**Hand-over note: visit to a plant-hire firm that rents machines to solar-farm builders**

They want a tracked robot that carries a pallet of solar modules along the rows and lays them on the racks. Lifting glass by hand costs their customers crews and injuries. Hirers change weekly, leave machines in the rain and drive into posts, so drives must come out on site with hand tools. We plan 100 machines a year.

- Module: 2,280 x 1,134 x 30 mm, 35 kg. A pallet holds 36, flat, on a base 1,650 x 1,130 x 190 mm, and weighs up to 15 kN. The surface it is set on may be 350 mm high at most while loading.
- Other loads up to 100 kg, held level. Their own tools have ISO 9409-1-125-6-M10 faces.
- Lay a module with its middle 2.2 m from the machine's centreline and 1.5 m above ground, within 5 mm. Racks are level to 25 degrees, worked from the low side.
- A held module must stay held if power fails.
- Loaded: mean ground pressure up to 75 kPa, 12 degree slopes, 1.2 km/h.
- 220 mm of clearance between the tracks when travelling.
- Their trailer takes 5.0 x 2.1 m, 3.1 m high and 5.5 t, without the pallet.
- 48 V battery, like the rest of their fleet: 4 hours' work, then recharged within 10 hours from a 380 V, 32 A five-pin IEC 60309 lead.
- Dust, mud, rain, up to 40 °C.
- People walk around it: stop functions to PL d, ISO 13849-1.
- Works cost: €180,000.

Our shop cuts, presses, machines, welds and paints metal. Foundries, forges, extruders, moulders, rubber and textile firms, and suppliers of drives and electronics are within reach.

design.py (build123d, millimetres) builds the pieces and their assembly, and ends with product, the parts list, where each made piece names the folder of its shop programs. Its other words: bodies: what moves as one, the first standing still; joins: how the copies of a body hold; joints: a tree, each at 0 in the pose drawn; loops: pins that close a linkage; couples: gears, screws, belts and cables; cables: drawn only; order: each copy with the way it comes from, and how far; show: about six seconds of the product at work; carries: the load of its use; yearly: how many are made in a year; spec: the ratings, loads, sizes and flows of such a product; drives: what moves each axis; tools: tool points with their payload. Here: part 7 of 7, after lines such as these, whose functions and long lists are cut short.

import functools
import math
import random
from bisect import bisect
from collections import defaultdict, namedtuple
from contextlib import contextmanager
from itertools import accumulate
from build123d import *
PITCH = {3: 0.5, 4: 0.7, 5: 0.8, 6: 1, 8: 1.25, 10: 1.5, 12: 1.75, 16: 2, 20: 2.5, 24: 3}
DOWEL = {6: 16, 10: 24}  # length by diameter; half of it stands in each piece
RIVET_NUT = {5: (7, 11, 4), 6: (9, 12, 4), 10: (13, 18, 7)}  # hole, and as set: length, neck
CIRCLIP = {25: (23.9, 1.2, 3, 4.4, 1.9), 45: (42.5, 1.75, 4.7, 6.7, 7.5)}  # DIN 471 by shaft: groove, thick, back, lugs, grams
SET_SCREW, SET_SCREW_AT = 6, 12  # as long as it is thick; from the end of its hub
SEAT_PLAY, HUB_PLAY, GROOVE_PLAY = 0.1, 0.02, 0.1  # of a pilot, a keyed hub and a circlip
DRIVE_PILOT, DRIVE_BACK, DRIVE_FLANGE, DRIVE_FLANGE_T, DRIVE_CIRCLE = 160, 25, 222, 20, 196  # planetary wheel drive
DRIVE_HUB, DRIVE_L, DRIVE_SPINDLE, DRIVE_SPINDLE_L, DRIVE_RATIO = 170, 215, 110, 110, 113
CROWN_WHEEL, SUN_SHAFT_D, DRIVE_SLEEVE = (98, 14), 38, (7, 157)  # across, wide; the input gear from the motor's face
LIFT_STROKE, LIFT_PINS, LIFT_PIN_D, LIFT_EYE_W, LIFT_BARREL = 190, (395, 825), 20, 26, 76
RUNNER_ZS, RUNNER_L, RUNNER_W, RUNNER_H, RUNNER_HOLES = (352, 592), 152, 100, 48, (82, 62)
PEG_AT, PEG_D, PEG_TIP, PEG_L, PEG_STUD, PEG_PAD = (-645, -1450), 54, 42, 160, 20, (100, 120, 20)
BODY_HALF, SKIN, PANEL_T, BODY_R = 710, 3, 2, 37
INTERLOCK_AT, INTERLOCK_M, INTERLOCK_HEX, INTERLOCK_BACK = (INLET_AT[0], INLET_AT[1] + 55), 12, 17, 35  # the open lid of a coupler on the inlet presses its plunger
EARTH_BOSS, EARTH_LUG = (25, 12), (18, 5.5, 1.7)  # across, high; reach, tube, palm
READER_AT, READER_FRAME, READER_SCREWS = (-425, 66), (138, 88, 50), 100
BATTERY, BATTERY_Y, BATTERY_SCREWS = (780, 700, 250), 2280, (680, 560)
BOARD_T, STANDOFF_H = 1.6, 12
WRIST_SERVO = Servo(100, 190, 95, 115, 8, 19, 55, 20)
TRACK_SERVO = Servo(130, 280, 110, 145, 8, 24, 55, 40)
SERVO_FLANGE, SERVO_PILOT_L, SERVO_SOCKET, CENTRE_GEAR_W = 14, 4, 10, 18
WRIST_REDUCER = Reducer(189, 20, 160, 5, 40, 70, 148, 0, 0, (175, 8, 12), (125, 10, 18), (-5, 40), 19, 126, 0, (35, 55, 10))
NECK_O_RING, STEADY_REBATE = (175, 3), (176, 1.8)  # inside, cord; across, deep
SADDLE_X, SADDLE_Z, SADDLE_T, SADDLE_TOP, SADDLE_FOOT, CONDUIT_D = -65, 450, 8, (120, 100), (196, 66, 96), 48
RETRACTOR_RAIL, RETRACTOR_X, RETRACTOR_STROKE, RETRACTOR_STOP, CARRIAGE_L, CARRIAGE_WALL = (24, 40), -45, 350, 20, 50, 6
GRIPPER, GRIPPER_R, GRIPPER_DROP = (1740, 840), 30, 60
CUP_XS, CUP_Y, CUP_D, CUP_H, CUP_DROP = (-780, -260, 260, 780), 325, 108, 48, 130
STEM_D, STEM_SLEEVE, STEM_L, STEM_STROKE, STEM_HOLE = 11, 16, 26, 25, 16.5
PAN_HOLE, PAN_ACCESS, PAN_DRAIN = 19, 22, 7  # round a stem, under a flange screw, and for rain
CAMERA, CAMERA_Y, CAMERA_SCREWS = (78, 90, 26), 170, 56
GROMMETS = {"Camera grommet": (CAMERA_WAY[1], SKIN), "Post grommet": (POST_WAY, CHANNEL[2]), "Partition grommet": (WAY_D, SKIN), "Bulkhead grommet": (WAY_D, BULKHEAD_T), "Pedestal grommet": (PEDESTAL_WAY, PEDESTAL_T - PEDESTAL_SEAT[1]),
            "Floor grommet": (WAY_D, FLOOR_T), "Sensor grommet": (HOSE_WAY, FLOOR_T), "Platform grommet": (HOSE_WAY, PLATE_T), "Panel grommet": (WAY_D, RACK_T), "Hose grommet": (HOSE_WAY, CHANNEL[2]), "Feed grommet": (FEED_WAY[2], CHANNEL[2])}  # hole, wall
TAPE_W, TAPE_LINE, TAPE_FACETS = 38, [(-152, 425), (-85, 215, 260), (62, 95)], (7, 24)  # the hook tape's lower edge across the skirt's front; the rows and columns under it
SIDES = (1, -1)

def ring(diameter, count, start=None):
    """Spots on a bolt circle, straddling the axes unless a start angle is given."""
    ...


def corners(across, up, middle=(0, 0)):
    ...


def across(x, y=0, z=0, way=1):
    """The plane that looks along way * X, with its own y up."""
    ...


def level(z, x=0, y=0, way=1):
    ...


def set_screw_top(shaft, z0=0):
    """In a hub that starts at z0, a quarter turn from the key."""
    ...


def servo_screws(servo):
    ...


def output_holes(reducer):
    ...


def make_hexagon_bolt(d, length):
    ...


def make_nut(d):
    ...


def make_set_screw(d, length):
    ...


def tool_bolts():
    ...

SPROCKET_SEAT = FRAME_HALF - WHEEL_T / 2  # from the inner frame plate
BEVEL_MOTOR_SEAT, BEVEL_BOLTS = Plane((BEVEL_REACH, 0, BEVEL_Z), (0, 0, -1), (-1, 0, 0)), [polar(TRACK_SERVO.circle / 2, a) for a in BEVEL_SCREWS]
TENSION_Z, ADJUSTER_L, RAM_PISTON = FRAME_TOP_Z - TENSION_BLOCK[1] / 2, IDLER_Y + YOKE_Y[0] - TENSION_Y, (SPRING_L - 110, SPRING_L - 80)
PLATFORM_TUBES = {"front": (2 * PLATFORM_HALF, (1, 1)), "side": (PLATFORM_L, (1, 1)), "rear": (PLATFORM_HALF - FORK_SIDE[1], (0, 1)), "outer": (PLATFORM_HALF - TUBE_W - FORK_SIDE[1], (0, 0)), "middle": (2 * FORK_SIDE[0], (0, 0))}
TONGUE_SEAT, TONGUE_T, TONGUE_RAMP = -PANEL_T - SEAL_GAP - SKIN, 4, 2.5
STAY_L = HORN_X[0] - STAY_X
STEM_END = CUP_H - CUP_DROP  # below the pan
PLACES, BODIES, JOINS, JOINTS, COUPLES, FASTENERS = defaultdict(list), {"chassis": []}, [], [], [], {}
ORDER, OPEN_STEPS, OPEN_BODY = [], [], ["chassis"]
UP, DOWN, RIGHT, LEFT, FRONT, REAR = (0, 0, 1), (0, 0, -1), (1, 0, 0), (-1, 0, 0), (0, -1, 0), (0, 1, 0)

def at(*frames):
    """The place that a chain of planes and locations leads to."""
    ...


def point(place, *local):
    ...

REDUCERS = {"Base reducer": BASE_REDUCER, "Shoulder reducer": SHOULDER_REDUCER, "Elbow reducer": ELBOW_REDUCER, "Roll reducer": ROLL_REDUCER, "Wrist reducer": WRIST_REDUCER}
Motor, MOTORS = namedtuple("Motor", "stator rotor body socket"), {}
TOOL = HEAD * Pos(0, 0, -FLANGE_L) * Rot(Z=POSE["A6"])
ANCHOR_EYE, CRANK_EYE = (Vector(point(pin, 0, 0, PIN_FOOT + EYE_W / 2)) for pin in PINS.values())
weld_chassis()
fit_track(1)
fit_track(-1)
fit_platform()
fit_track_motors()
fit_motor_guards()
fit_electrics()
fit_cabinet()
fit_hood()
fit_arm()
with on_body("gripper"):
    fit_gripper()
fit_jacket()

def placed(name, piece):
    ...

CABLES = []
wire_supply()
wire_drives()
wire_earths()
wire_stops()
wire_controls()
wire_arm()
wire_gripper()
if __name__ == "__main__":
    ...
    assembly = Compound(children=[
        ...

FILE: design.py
        *placed("Hexagon bolt M24x70", make_hexagon_bolt(24, 70)),  # Hexagon bolt M24x70
        *placed("Nut M16", make_nut(16)),  # Nut M16
        *placed("Set screw M6x6", make_set_screw(6, 6)),  # Set screw M6x6
    ])


# ================================================================ the product
def made(material, finish, *names, **more):
    return {name: {"folder": name.lower().replace(" ", "_"), "material": material, "finish": finish, **more} for name in names}


def bought(what, finish, grams, *threads, **more):
    return {"bought": what, "finish": finish, "grams": grams, **({"threads": sum(threads, [])} if threads else {}), **more}


def thread(plane, spots, m, depth, male=False, pitch=None):
    return [{"male": male, "d": m, "pitch": pitch or PITCH[m], "from": point(plane, *spot, 0), "to": point(plane, *spot, -depth)} for spot in spots]


def hub_thread(shaft, z0=0):
    return thread(set_screw_top(shaft, z0), [(0, 0)], SET_SCREW, SET_SCREW)


def servo_parts(name, what, grams):
    shares = {"housing": (0.3, "black paint"), "stator": (0.25, "copper"), "rotor": (0.25, "steel"), "brake": (0.16, "black paint"), "encoder": (0.04, "red plastic")}
    return {f"{name} {part}": bought(what, finish, round(grams * share)) for part, (share, finish) in shares.items()}


def reducer_parts(name, what, *grams):
    gear, finishes = REDUCERS[name], {"case": "blackened steel", "bearings": "steel", "seal": "black rubber", "input gear": "steel", "output": "steel"}
    parts = {f"{name} {part}": bought(f"{what} {gear.ratio}:1, {SEALED}", finish, mass) for (part, finish), mass in zip(finishes.items(), grams)}
    parts[f"{name} input gear"]["threads"] = hub_thread(gear.shaft, gear.sleeve[0])
    parts[f"{name} seal"]["material"] = "rubber NBR"
    parts[f"{name} output"]["threads"] = thread(level(gear.rise), output_holes(gear), gear.ring[1], 2 * gear.ring[1] - 1)
    if gear.input_bearing:
        parts[f"{name} input bearing"] = {**parts[f"{name} bearings"], "grams": 60}
    if gear is WRIST_REDUCER:
        parts[f"{name} input shaft"] = {**parts[f"{name} bearings"], "grams": 470}
        parts["Tool flange"] = {**parts[f"{name} output"], "threads": thread(level(gear.rise), tool_bolts(), gear.ring[1], 2 * gear.ring[1] - 1)}
    return parts


SEALED = "greased and sealed at both ends"
STEEL, SHEET, ALLOY = "structural steel S355", "steel DC01", "aluminium 5052-H32"
GREEN, WHITE, DARK, ORANGE = "#3fa535 paint", "#f1f2f0 paint", "#4a4743 paint", "#f2703c"
WHEEL_DRIVE, LIFT_CYLINDER, RAIL = f"right-angle planetary wheel drive reducer {DRIVE_RATIO}:1, 4 kN m, oil-filled and sealed", "electric cylinder 25 kN, 190 stroke: ball screw, 48 V 750 W servo motor, brake and encoder", "roller rail guide 35 with long flanged runners and double wipers, C0 142 kN each"
BALANCER, STEM, LOCK, HINGE, STOP = "pulling gas spring balancer 18 kN, 300 stroke", "spring plunger for suction cups M16, 25 stroke, with a flow valve that shuts on a leak", "swing-handle cam lock", "weld-on hinge 60", "emergency stop button 22, two opening contacts"
ROLLER = "track roller 100 for 300 rubber tracks: hardened shell and shaft, bronze bushes in oil, floating face seals, 70 kN static"
ADJUSTER = "track adjuster: grease cylinder 50 and recoil spring 125 x 28 wire, preloaded to 50 kN, 70 kN at 30 recoil"
RETRACTOR_UNIT = f"conduit retractor {CONDUIT_D}, {RETRACTOR_STROKE} stroke: return spring 60 to 180 N, and a safety limit switch 30 before the end"
RESET = "push button 22, one closing contact"
ONE = [(0, 0)]
RATINGS = {"A1": (4900, 12000, 120), "A2": (7000, 14000, 115), "A3": (4900, 9800, 112), "A4": (1200, 2900, 180), "A5": (900, 2100, 170), "A6": (620, 1500, 220),
           "right track": (1700, 3400, 160), "left track": (1700, 3400, 160)}  # rated and peak N m, degrees a second; the balancer adds up to 4,600 N m to A2

product = {
    "name": "Tracked solar panel installation robot",
    "yearly": 100,
    "pieces": {
        **made(STEEL, GREEN, "Floor", "Chassis side", "Mast plate", "Mast rib", "Bulkhead", "Pedestal plate", "Battery tray", "Gusset", "Sill", "Cross beam", "Beam flange", "Motor guard", "Guard rib", "Guard ear", "Guard lug", "Battery cover", "Clevis lug"),
        **made(STEEL, DARK, "Inner track plate", "Outer track plate", "Track top plate", "Track web", "Spring cover", "Track diaphragm", "Roller lug", "Idler guide", "Tension block", "Drive rib", "Idler yoke", "Fork tie"),
        **made("alloy steel 42CrMo4", DARK, "Fork"),
        **made("steel C45", DARK, "Idler hub"),
        **made("steel C45", "black paint", "Peg", threads=thread(level(PEG_PAD[2] + 6), ONE, PEG_STUD, PEG_PAD[2] + 1, True)),
        **made(STEEL, WHITE, "Peg pad", threads=thread(level(PEG_PAD[2]), ONE, PEG_STUD, PEG_PAD[2])),
        **made("wear steel 450 HB", DARK, "Sprocket", "Idler wheel"),
        **made("steel C45", "blackened steel", "Idler shaft", "Roll shaft", "Wrist axle"),
        **made("alloy steel 42CrMo4", "blackened steel", "Balancer pin"),
        **made(STEEL, WHITE, "Platform plate", *(f"Platform {kind} tube" for kind in PLATFORM_TUBES), "Lashing eye", "Stop band", "Stop front", "Stop back", "Back block", "Back block cap", "Side block", "Side block cap", "Deck rim", "Bow", "Deck rib", "Door stiffener", "Panel tie", "Scanner pad"),
        **made("foam", "black rubber", "Sill seal", "Seam seal", "Roof seal", "Side hatch seal", "Rear hatch seal", "Door seal", "Door end seal"),
        **made(SHEET, WHITE, "Stop cover", "Back block cover", "Side block cover", "Hood", "Hood side", "Front vent", "Side vent", "Side panel", "Cabinet shell", "Right body side", "Left body side", "Deck half", "Front door", "Rear door", "Side hatch", "Rear hatch", "Partition"),
        **made(SHEET, "#80868a paint", "Lift shield"),
        **made("stainless steel 304", "stainless steel", "Sensor frame"),
        **made("mild steel S235", "zinc steel", "Mounting panel", "Panel stay", "Conduit saddle", "Motor plate"),
        **made("rubber", "#b0aca3 rubber", "Left mat", "Right mat"),
        **made("ductile iron", "#e8641b paint", "Arm base", "Column", "Link arm", "Arm housing", "Forearm", "Wrist fork", "Wrist head"),
        **made(SHEET, "#e8641b paint", "Shoulder lid", "Elbow lid"),
        **made("PA12", "black plastic", "Belt cover"),
        **made("aluminium 6061-T6", "aluminium", "Steady plate", "Cable tube", "Tool plate", "Cross rail", "Front cup rail", "Rear cup rail", "Gripper shelf", "Bracket boss"),
        **made("aluminium 6061-T6", WHITE, "Bracket foot", "Bracket shelf", "Bracket rib"),

        **made(ALLOY, WHITE, "Gripper pan", "Front gripper rim", "Rear gripper rim", "Right gripper lid", "Left gripper lid"),
        **made("fabric", f"{ORANGE} fabric", "Skirt", "Skirt side", "Skirt apron", "Skirt flap", "Shoulder gaiter", "Elbow gaiter half", "Sleeve", "Sleeve facing", "Lower sleeve side", "Upper sleeve side", "Elbow hood", "Elbow hood front", "Elbow hood side", "Cuff half", "Snout half",
               "Bonnet", "Right bonnet cheek", "Left bonnet cheek", "Bonnet collar", "Visor", "Visor foot"),
        **made("FR4", "green plastic", "Stop board", "Valve board"),
        **servo_parts("Main servo", "AC servo motor 400 V 5.5 kW 35 N m, to 5,000 rpm, with brake and absolute encoder", 27000),
        **servo_parts("Roll servo", "AC servo motor 400 V 3 kW 10 N m, to 5,000 rpm, with brake and absolute encoder", 11000),
        **servo_parts("Wrist servo", "AC servo motor 400 V 2 kW 6.4 N m, to 6,000 rpm, with brake and absolute encoder", 6000),
        **servo_parts("Track servo", "brushless servo motor 48 V 3.5 kW 16.7 N m at 2,000 rpm, to 3,100 rpm, with 30 N m brake and encoder", 17000),
        **reducer_parts("Base reducer", "hollow cycloidal reducer size 500", 62000, 15000, 30, 600, 56000),
        **reducer_parts("Shoulder reducer", "cycloidal reducer size 700", 30000, 20000, 25, 1050, 51000),
        **reducer_parts("Elbow reducer", "cycloidal reducer size 500", 17000, 9000, 20, 2200, 29000),
        **reducer_parts("Roll reducer", "hollow cycloidal reducer size 120", 9000, 2400, 15, 290, 8300),
        **reducer_parts("Wrist reducer", "cycloidal reducer size 100", 3200, 1600, 12, 200, 5000),
        "Wheel drive spindle": bought(WHEEL_DRIVE, DARK, 14500, thread(level(-DRIVE_BACK, way=-1), BEVEL_BOLTS, TRACK_SERVO.screw, 20), thread(level(DRIVE_FLANGE_T), ring(DRIVE_CIRCLE, 8), 12, DRIVE_FLANGE_T)),
        "Wheel drive hub": bought(WHEEL_DRIVE, DARK, 25000, thread(level(SPROCKET_SEAT), ring(DRIVE_CIRCLE, 9), 12, DRIVE_FLANGE_T)),
        "Wheel drive angle head": bought(WHEEL_DRIVE, DARK, 9500, thread(at(BEVEL_MOTOR_SEAT, level(0, way=-1)), servo_screws(TRACK_SERVO), TRACK_SERVO.screw, SERVO_FLANGE)),
        "Wheel drive sun shaft": bought(WHEEL_DRIVE, "steel", 3000),
        "Wheel drive input gear": bought(WHEEL_DRIVE, "steel", 1050, hub_thread(TRACK_SERVO.shaft, DRIVE_SLEEVE[0])),
        "Track belt": bought("rubber track belt 300 x 52.5 x 80", "#2b2926 rubber", 125000, material="rubber"),
        "Track roller": bought(ROLLER, DARK, 4600),
        "Roller shaft": bought(ROLLER, DARK, 3000),
        "Recoil spring": bought(ADJUSTER, DARK, 28000, thread(level(0, way=-1), ONE, 12, 24)),
        "Grease cylinder": bought(ADJUSTER, "steel", 3800, thread(level(ADJUSTER_L), ONE, 10, 20)),
        "Lock nut M20": {"bought": "ISO7040 M20"},
        **{f"Rivet nut M{m}": bought(f"blind rivet nut M{m}, thin head, steel", "zinc steel", round((d * d - m * m) * length / 180, 1), thread(level(-neck), ONE, m, length - neck), material="zinc steel") for m, (d, length, neck) in RIVET_NUT.items()},
        **{f"Circlip {shaft}": bought(f"shaft circlip DIN 471 {shaft} x {t}, groove {d} x {t + GROOVE_PLAY:.2f}", "blackened spring steel", grams, material="spring steel") for shaft, (d, t, *_, grams) in CIRCLIP.items()},
        "Earth boss": bought("weld-on earthing boss M6, 25 x 12", "zinc steel", 43, thread(level(EARTH_BOSS[1]), ONE, 6, EARTH_BOSS[1]), material="mild steel S235"),
        "Earth lug": bought("tube cable lug for 6 mm2 and M6", "tin", 3, material="copper, tinned"),
        "Washer M6": {"bought": "ISO7089 M6"},
        "Dowel pin": {"bought": "ISO2338 20x50"},
        **{f"Dowel pin {d}": {"bought": f"ISO2338 {d}x{length}"} for d, length in DOWEL.items()},
        **{f"Bearing 2205 {side} ring": bought("sealed spherical roller bearing BS2-2205-2RS, 25 x 52 x 23, C0 44 kN", "steel", grams) for side, grams in (("inner", 70), ("outer", 190))},
        **{f"Bearing 2209 {side} ring": bought("sealed spherical roller bearing BS2-2209-2RS, 45 x 85 x 28, C0 98 kN", "steel", grams) for side, grams in (("inner", 220), ("outer", 450))},
        "Lift cylinder": bought(LIFT_CYLINDER, "aluminium", 17000),
        "Lift ram": bought(LIFT_CYLINDER, "chrome", 3400),
        "Lift rail": bought(RAIL, "steel", 3700),
        "Lift runner": bought(RAIL, "steel", 2100, thread(level(RUNNER_H), corners(*RUNNER_HOLES), 10, 18)),
        "Balancer barrel": bought(BALANCER, "black paint", 10000),
        "Balancer rod": bought(BALANCER, "chrome", 3600),
        "Shaft coupling": bought("backlash-free elastic jaw coupling 24 to 25, keyed clamp hubs", "aluminium", 480),
        **{f"Steady bearing {side} ring": bought("sealed insert ball bearing 25 x 47 with clamp collar", "steel", grams) for side, grams in (("inner", 90), ("outer", 55))},
        "Neck O-ring": bought(f"O-ring {NECK_O_RING[0]} x {NECK_O_RING[1]}, NBR 70", "black rubber", 5, material="rubber NBR"),
        "Key 8x7x40": bought("parallel key DIN 6885 A 8x7x40", "steel", 17),
        "Small pulley": bought("timing pulley HTD 28-5M, bore 19, keyed", "aluminium", 90, hub_thread(WRIST_SERVO.shaft)),
        "Large pulley": bought("timing pulley HTD 40-5M, bore 19, keyed", "aluminium", 190, hub_thread(WRIST_SERVO.shaft)),
        "Wrist belt": bought("timing belt HTD 640-5M-20", "black rubber", 50, material="rubber"),
        "Battery": bought("lithium iron phosphate battery 48 V 400 Ah with management, thermistors and 400 A fuse; case and plugs IP67", "#4a4d52 paint", 200000, thread(level(0, way=-1), corners(*BATTERY_SCREWS), 12, 24)),
        "Arm controller": bought("six-axis robot controller 400 V 12 kVA with servo drives, brake outputs, braking resistor, two-channel safe torque off and a 24 V input for logic, brakes and tool", "#55585c paint", 90000),
        "Inverter": bought("inverter 48 V to 3 x 400 V, 12 kVA, with output breaker and residual-current guard", "#c9ccce paint", 70000),
        "Drive controller": bought("servo drive 48 V 200 A peak, IP65, with CAN, brake output and two-channel safe torque off", "aluminium", 3200),
        "Vacuum pump": bought("dry vane vacuum pump 48 V 400 W, to -85 kPa, with vacuum switch, inlet filter, water trap and check valve", "#6f7c86 paint", 14000),
        "Vacuum tank": bought("vacuum tank 12 l", "#2c5aa0 paint", 6000),
        "Tilt sensor": bought("two-axis tilt sensor 24 V, CAN", "aluminium", 200),
        "Charger": bought("isolating battery charger 3 x 380 V 20 A to 48 V 100 A, with input fuses, CAN and a mains-present signal", "aluminium", 11000),
        "Converter": bought("DC-DC converter 48 V to 24 V 40 A", "aluminium", 1900),
        "Computer": bought("fanless vision computer 24 V 90 W with gigabit PoE ports", "black anodised aluminium", 3500),
        "Vehicle controller": bought("vehicle controller 24 V with CAN and radio receiver", "aluminium", 1100),
        "Distribution box": bought("distribution box 48 V 400 A with isolator switch and a fuse for each branch", "grey plastic", 4500),
        "Contactor": bought("two-pole DC contactor 48 V 400 A with precharge and mirror contact, coil 24 V 0.5 A", "black plastic", 1400),
        "Drive fuses": bought("sealed fuse box 48 V: two fuses of 125 A, one of 40 A", "black plastic", 1200),
        "Fuse block": bought("fuse block 24 V: two fuses of 5 A, one of 10 A, one of 20 A", "black plastic", 200),
        "Safety relay": bought("programmable safety relay 24 V, category 4, PL e: two channels with cross-fault detection, three scanner ports with field switching, monitored reset, feedback loop, three force-guided outputs", "yellow plastic", 400),
        "Radio stop": bought("radio emergency stop receiver 24 V, PL d, two opening contacts, for the fitters' belt transmitters", "yellow plastic", 450),
        "Arm connector": bought("modular heavy-duty connector IP67, keyed: six servo modules, signal, gigabit and vacuum", "aluminium", 1500),
        "Filter fan": bought("filter fan 255 with rain hood, IP55, 48 V 40 W, 230 m3/h", "#d4d5d2 plastic", 2200),
        "Outlet filter": bought("outlet filter 255, IP54", "#d4d5d2 plastic", 600),
        "Front outlet filter": bought("outlet filter 204, IP54", "#d4d5d2 plastic", 400),
        "Door filter": bought("filter mat 76 x 190 x 10 with a self-adhesive rim", "#d4d5d2 fabric", 3, material="fabric"),
        "Beacon": bought("flashing LED beacon with sounder 24 V 5 W, 105 dB, IP66", "#f2a51e plastic", 300),
        "Safety scanner": bought("outdoor safety laser scanner 24 V 7 W, PL d, 275 degrees, 4 m protective field", "yellow plastic", 1150),
        "Lidar": bought("3D lidar 24 V 12 W", "#2a2a2c plastic", 900),
        "Aerial": bought("satellite and radio aerial", "#e6e6e2 plastic", 400),
        "Vision sensor": bought("camera and code reader 24 V 6 W", "#4b4e52 paint", 600, *(thread(across(way * (READER_FRAME[0] / 2 - SKIN), z=READER_FRAME[1] - 30, way=way), [(0, -12), (0, 12)], 5, 8) for way in SIDES)),
        "Camera": bought("stereo camera 5 W, gigabit Ethernet with PoE, M12 X-coded", "#3b3b3d paint", 350, thread(Plane.XY, corners(CAMERA_SCREWS, CAMERA_SCREWS), 5, 12)),
        "Range sensor": bought("ultrasonic range sensor M30, 24 V", "#e6e6e2 plastic", 120, thread(Plane.XY, ONE, 30, 14, True, 1.5)),
        "Range sensor nut": bought("lock nut M30 x 1.5", "nickel", 20, thread(level(6), ONE, 30, 6, pitch=1.5)),
        "Cable gland": bought("cable gland M20", "nickel", 30, thread(Plane.XY, ONE, 20, 14, True, 1.5)),
        "Gland nut": bought("lock nut M20 x 1.5", "nickel", 8, thread(level(6), ONE, 20, 6, pitch=1.5)),
        "Stop button": bought(STOP, "red plastic", 40, thread(Plane.XY, ONE, 22, 13, True, 1)),
        "Stop contacts": bought(STOP, "black plastic", 45, thread(level(-SKIN), ONE, 22, 13 - SKIN, pitch=1)),
        "Reset button": bought(RESET, "blue plastic", 25, thread(Plane.XY, ONE, 22, 13, True, 1)),
        "Reset contacts": bought(RESET, "black plastic", 35, thread(level(-SKIN), ONE, 22, 13 - SKIN, pitch=1)),
        "Charging inlet": bought("appliance inlet IEC 60309 five-pin 400 V 32 A", "red plastic", 300),
        "Interlock switch": bought("plunger limit switch M12, 24 V 2 A, IP67, with a positive-opening contact", "nickel", 35, thread(Plane.XY, ONE, INTERLOCK_M, INTERLOCK_BACK, True, 1)),
        "Interlock nut": bought("lock nut M12 x 1", "nickel", 6, thread(level(6), ONE, INTERLOCK_M, 6, pitch=1)),
        **{name: bought(f"rubber grommet {d} for a wall of {t}", "black rubber", round(d * d / 160), material="rubber") for name, (d, t) in GROMMETS.items()},
        "Hinge wall leaf": bought(HINGE, WHITE, 45, material="mild steel S235"),
        "Hinge door leaf": bought(HINGE, WHITE, 35, material="mild steel S235"),
        "Lock case": bought(LOCK, "#55585c paint", 90, thread(Plane.XY, ONE, 22, 4.5, True, 1)),
        "Lock handle": bought(LOCK, "#55585c paint", 90, thread(level(TONGUE_SEAT, way=-1), ONE, 5, 9)),
        "Lock nut": bought("lock nut M22 x 1", "zinc steel", 6, thread(level(-PANEL_T), ONE, 22, 2.5, pitch=1)),
        "Lock tongue": bought("cam for a swing-handle lock", "zinc steel", 30),
        "Vacuum valves": bought("vacuum valve block 24 V: normally open suction valve, vent valve, check valve and vacuum switch", "aluminium", 1100),
        "Stem sleeve": bought(STEM, "nickel", 45, thread(level(STEM_L), ONE, STEM_SLEEVE, STEM_L, True)),
        "Stem plunger": bought(STEM, "stainless steel", 90, thread(level(STEM_END), ONE, STEM_D, 12, True, 1)),
        "Cup": bought("bellows suction cup 108, silicone, with threaded insert", "#1f6fc4 plastic", 100, thread(Plane.XY, ONE, STEM_D, 13, pitch=1)),
        "Conduit post": bought("conduit post with clamp foot and elbow, size 48", "#1d1e20 plastic", 550),
        "Retractor rail": bought(RETRACTOR_UNIT, "aluminium", 1500),
        "Retractor carriage": bought(RETRACTOR_UNIT, "#1d1e20 plastic", 120),
        "Blanking plug": bought(f"rubber blanking plug {PAN_ACCESS} for a wall of {SKIN}", "#f1f2f0 rubber", 1, material="rubber"),
        "Zip": bought("coil zip no. 10, sewn in", "#f0d9cc fabric", 25, material="fabric"),
        "Hook tape": bought(f"hook tape {TAPE_W}, sewn on", "#f1ecea fabric", 8, material="fabric"),
        "Jacket stay": bought(f"hexagon spacer M10 to M6, {STAY_L} long", "zinc steel", 200, thread(Plane.XY, ONE, 10, 15, True), thread(level(STAY_L), ONE, 6, 16)),
        "Standoff": bought("hexagon standoff M4 x 12, male and female", "brass", 4, thread(Plane.XY, ONE, 4, 6, True), thread(level(STANDOFF_H), ONE, 4, 8)),
        "Large washer M20": bought("large washer ISO7093 M20, 60 x 4", "zinc steel", 77),
        "Large washer M6": bought("large washer ISO7093 M6, 18 x 1.6", "zinc steel", 3),
        **FASTENERS,
        **{name: {**screw, "finish": "stainless steel"} for name, screw in FASTENERS.items() if name.startswith("Button screw M10")},
    },
    "bodies": BODIES,
    "joins": JOINS,
    "joints": JOINTS,
    "loops": [{"between": ["balancer rod", "link arm"], "at": point(Pos(CRANK_EYE)), "axis": list(RIGHT)}],
    "couples": COUPLES,
    "drives": [{"joint": axis, "by": [MOTORS[axis].stator, MOTORS[axis].rotor], "rated": rated, "peak": peak, "speed": speed, "brake": True} for axis, (rated, peak, speed) in RATINGS.items()]
    + [{"joint": "lift", "by": ["Lift cylinder-1", "Lift ram-1"], "rated": 25000, "peak": 40000, "speed": 20, "brake": True}],
    # The payload is the arm's. At -80 kPa the cups pull 5,020 N, and either circuit alone 2,510 N, against a module's 340 N and a 100 kg load's 980 N; loads over 35 kg go level and at a quarter of the speed.
    "tools": [{"on": "Tool plate-1", "at": point(TOOL, 0, 0, -GRIPPER_DROP - CUP_DROP), "payload_kg": 100}],
    "carries": [{"on": ["Left mat-1", "Right mat-1"], "newtons": 15000}],
    # Rails. An arm or lift servo's one cable carries its power, brake and encoder cores; every lead ends in a keyed plug.
    # The 48 V leads are 125 C single cores with a plug for each pole; at 50 C, 150 mm2 bears 480 A, 95 mm2 360 A, 35 mm2 190 A and 6 mm2 60 A.
    #   400 V 3~ 20 A   charging inlet > fused charger (100 A, 35 mm2, 125 A fuse) > distribution box
    #   earth           inlet, inverter and cabinet to screws of their own in the floor, each door to the cabinet; the other units and the arm by a core in their cables
    #   48 V 400 A      battery, 400 Ah > 150 mm2 > distribution box: isolator, and a fuse for each branch; the tracks run only with the arm at rest, so 345 A flow at most
    #     315 A, 95 mm2 > contactor 1 > inverter (296 A at 44 V) > 400 V 3~ 17 A > arm controller > arm connector > servos A1 to A6, their brakes and encoders
    #     315 A, 95 mm2 > contactor 2 > drive fuses (190 A rated, 430 A for seconds)
    #       125 A, 35 mm2 > each track's drive controller > 3 x 25 mm2 > its servo (85 A rated, 200 A for seconds); brake and encoder by a cable of their own
    #       40 A, 6 mm2   > the lift's drive controller > 3 x 4 mm2 with brake and encoder cores > its servo (20 A rated, 32 A peak)
    #     5 A, 15 A     > three filter fans, whose air leaves by four outlet filters and the louvres; vacuum pump > tank > hose through the arm > two valve blocks > four cups each, which hold when the power fails
    #   24 V 40 A       25 A fuse, 4 mm2 > converter > 6 mm2 > fuse block > 1.5 mm2 each: stop board (5 A), computer (10 A), vehicle controller (5 A); 2.5 mm2: the arm controller's logic, brakes and tool (20 A)
    #     stop board    two channels through the three stop buttons and the radio stop > safety relay, which closes only when the reset button is let go and contactor 2's mirror contact is shut
    #     safety relay  feeds and reads the three safety scanners; one output for contactor 2's coil (0.5 A), and one for each channel of safe torque off, to the arm controller and the three drive controllers
    #                   a stop takes the arm's torque off and lets its brakes fall, but leaves inverter, arm controller and gripper alive; state to the vehicle controller
    #                   contactor 2's coil is fed through the interlock switch, which a charging lead opens, live or dead: tracks and lift then stand
    #     computer      lidar, front and side vision sensors, Ethernet to the arm controller; four pairs with PoE through the arm to the gripper's camera
    #     vehicle controller   contactor 1's coil and mirror contact; beacon and sounder before and during every move; aerial; CAN to the battery, the charger, the drive controllers and the tilt sensor
    #   24 V 3 A        arm controller > gripper cable > two lacquered valve boards > valve blocks and range sensor; each vacuum switch has its own core and input, and the arm lifts only on both
    #                   arm controller > a lead of its own > the retractor's limit switch, on a safe input that stops the arm
    "cables": CABLES,
    "order": ORDER,
    "show": [
        {"move": {"lift": -LIFT_STROKE, "right track": 180, "left track": 180}, "seconds": 1},
        {"move": {"lift": 0, "A2": 44, "A3": -31, "A5": -8.5, "A4": -1.2, "A6": -2}, "seconds": 1.5},
        {"move": {"A2": 25, "A3": -18, "A5": -2.5}, "seconds": 0.8},
        {"move": {"A1": 90, "A6": -45}, "seconds": 1.5},
        {"move": {"A2": 52, "A3": -42, "A4": 11, "A5": -5.5, "A6": -2}, "seconds": 1.2},
        {"move": {"A2": 0, "A3": 0, "A4": 0, "A5": 0, "A6": 0}, "seconds": 1},
        {"move": {"A1": 0}, "seconds": 1},
    ],
    "spec": {"grams": 4680000, "volts": 48},
}
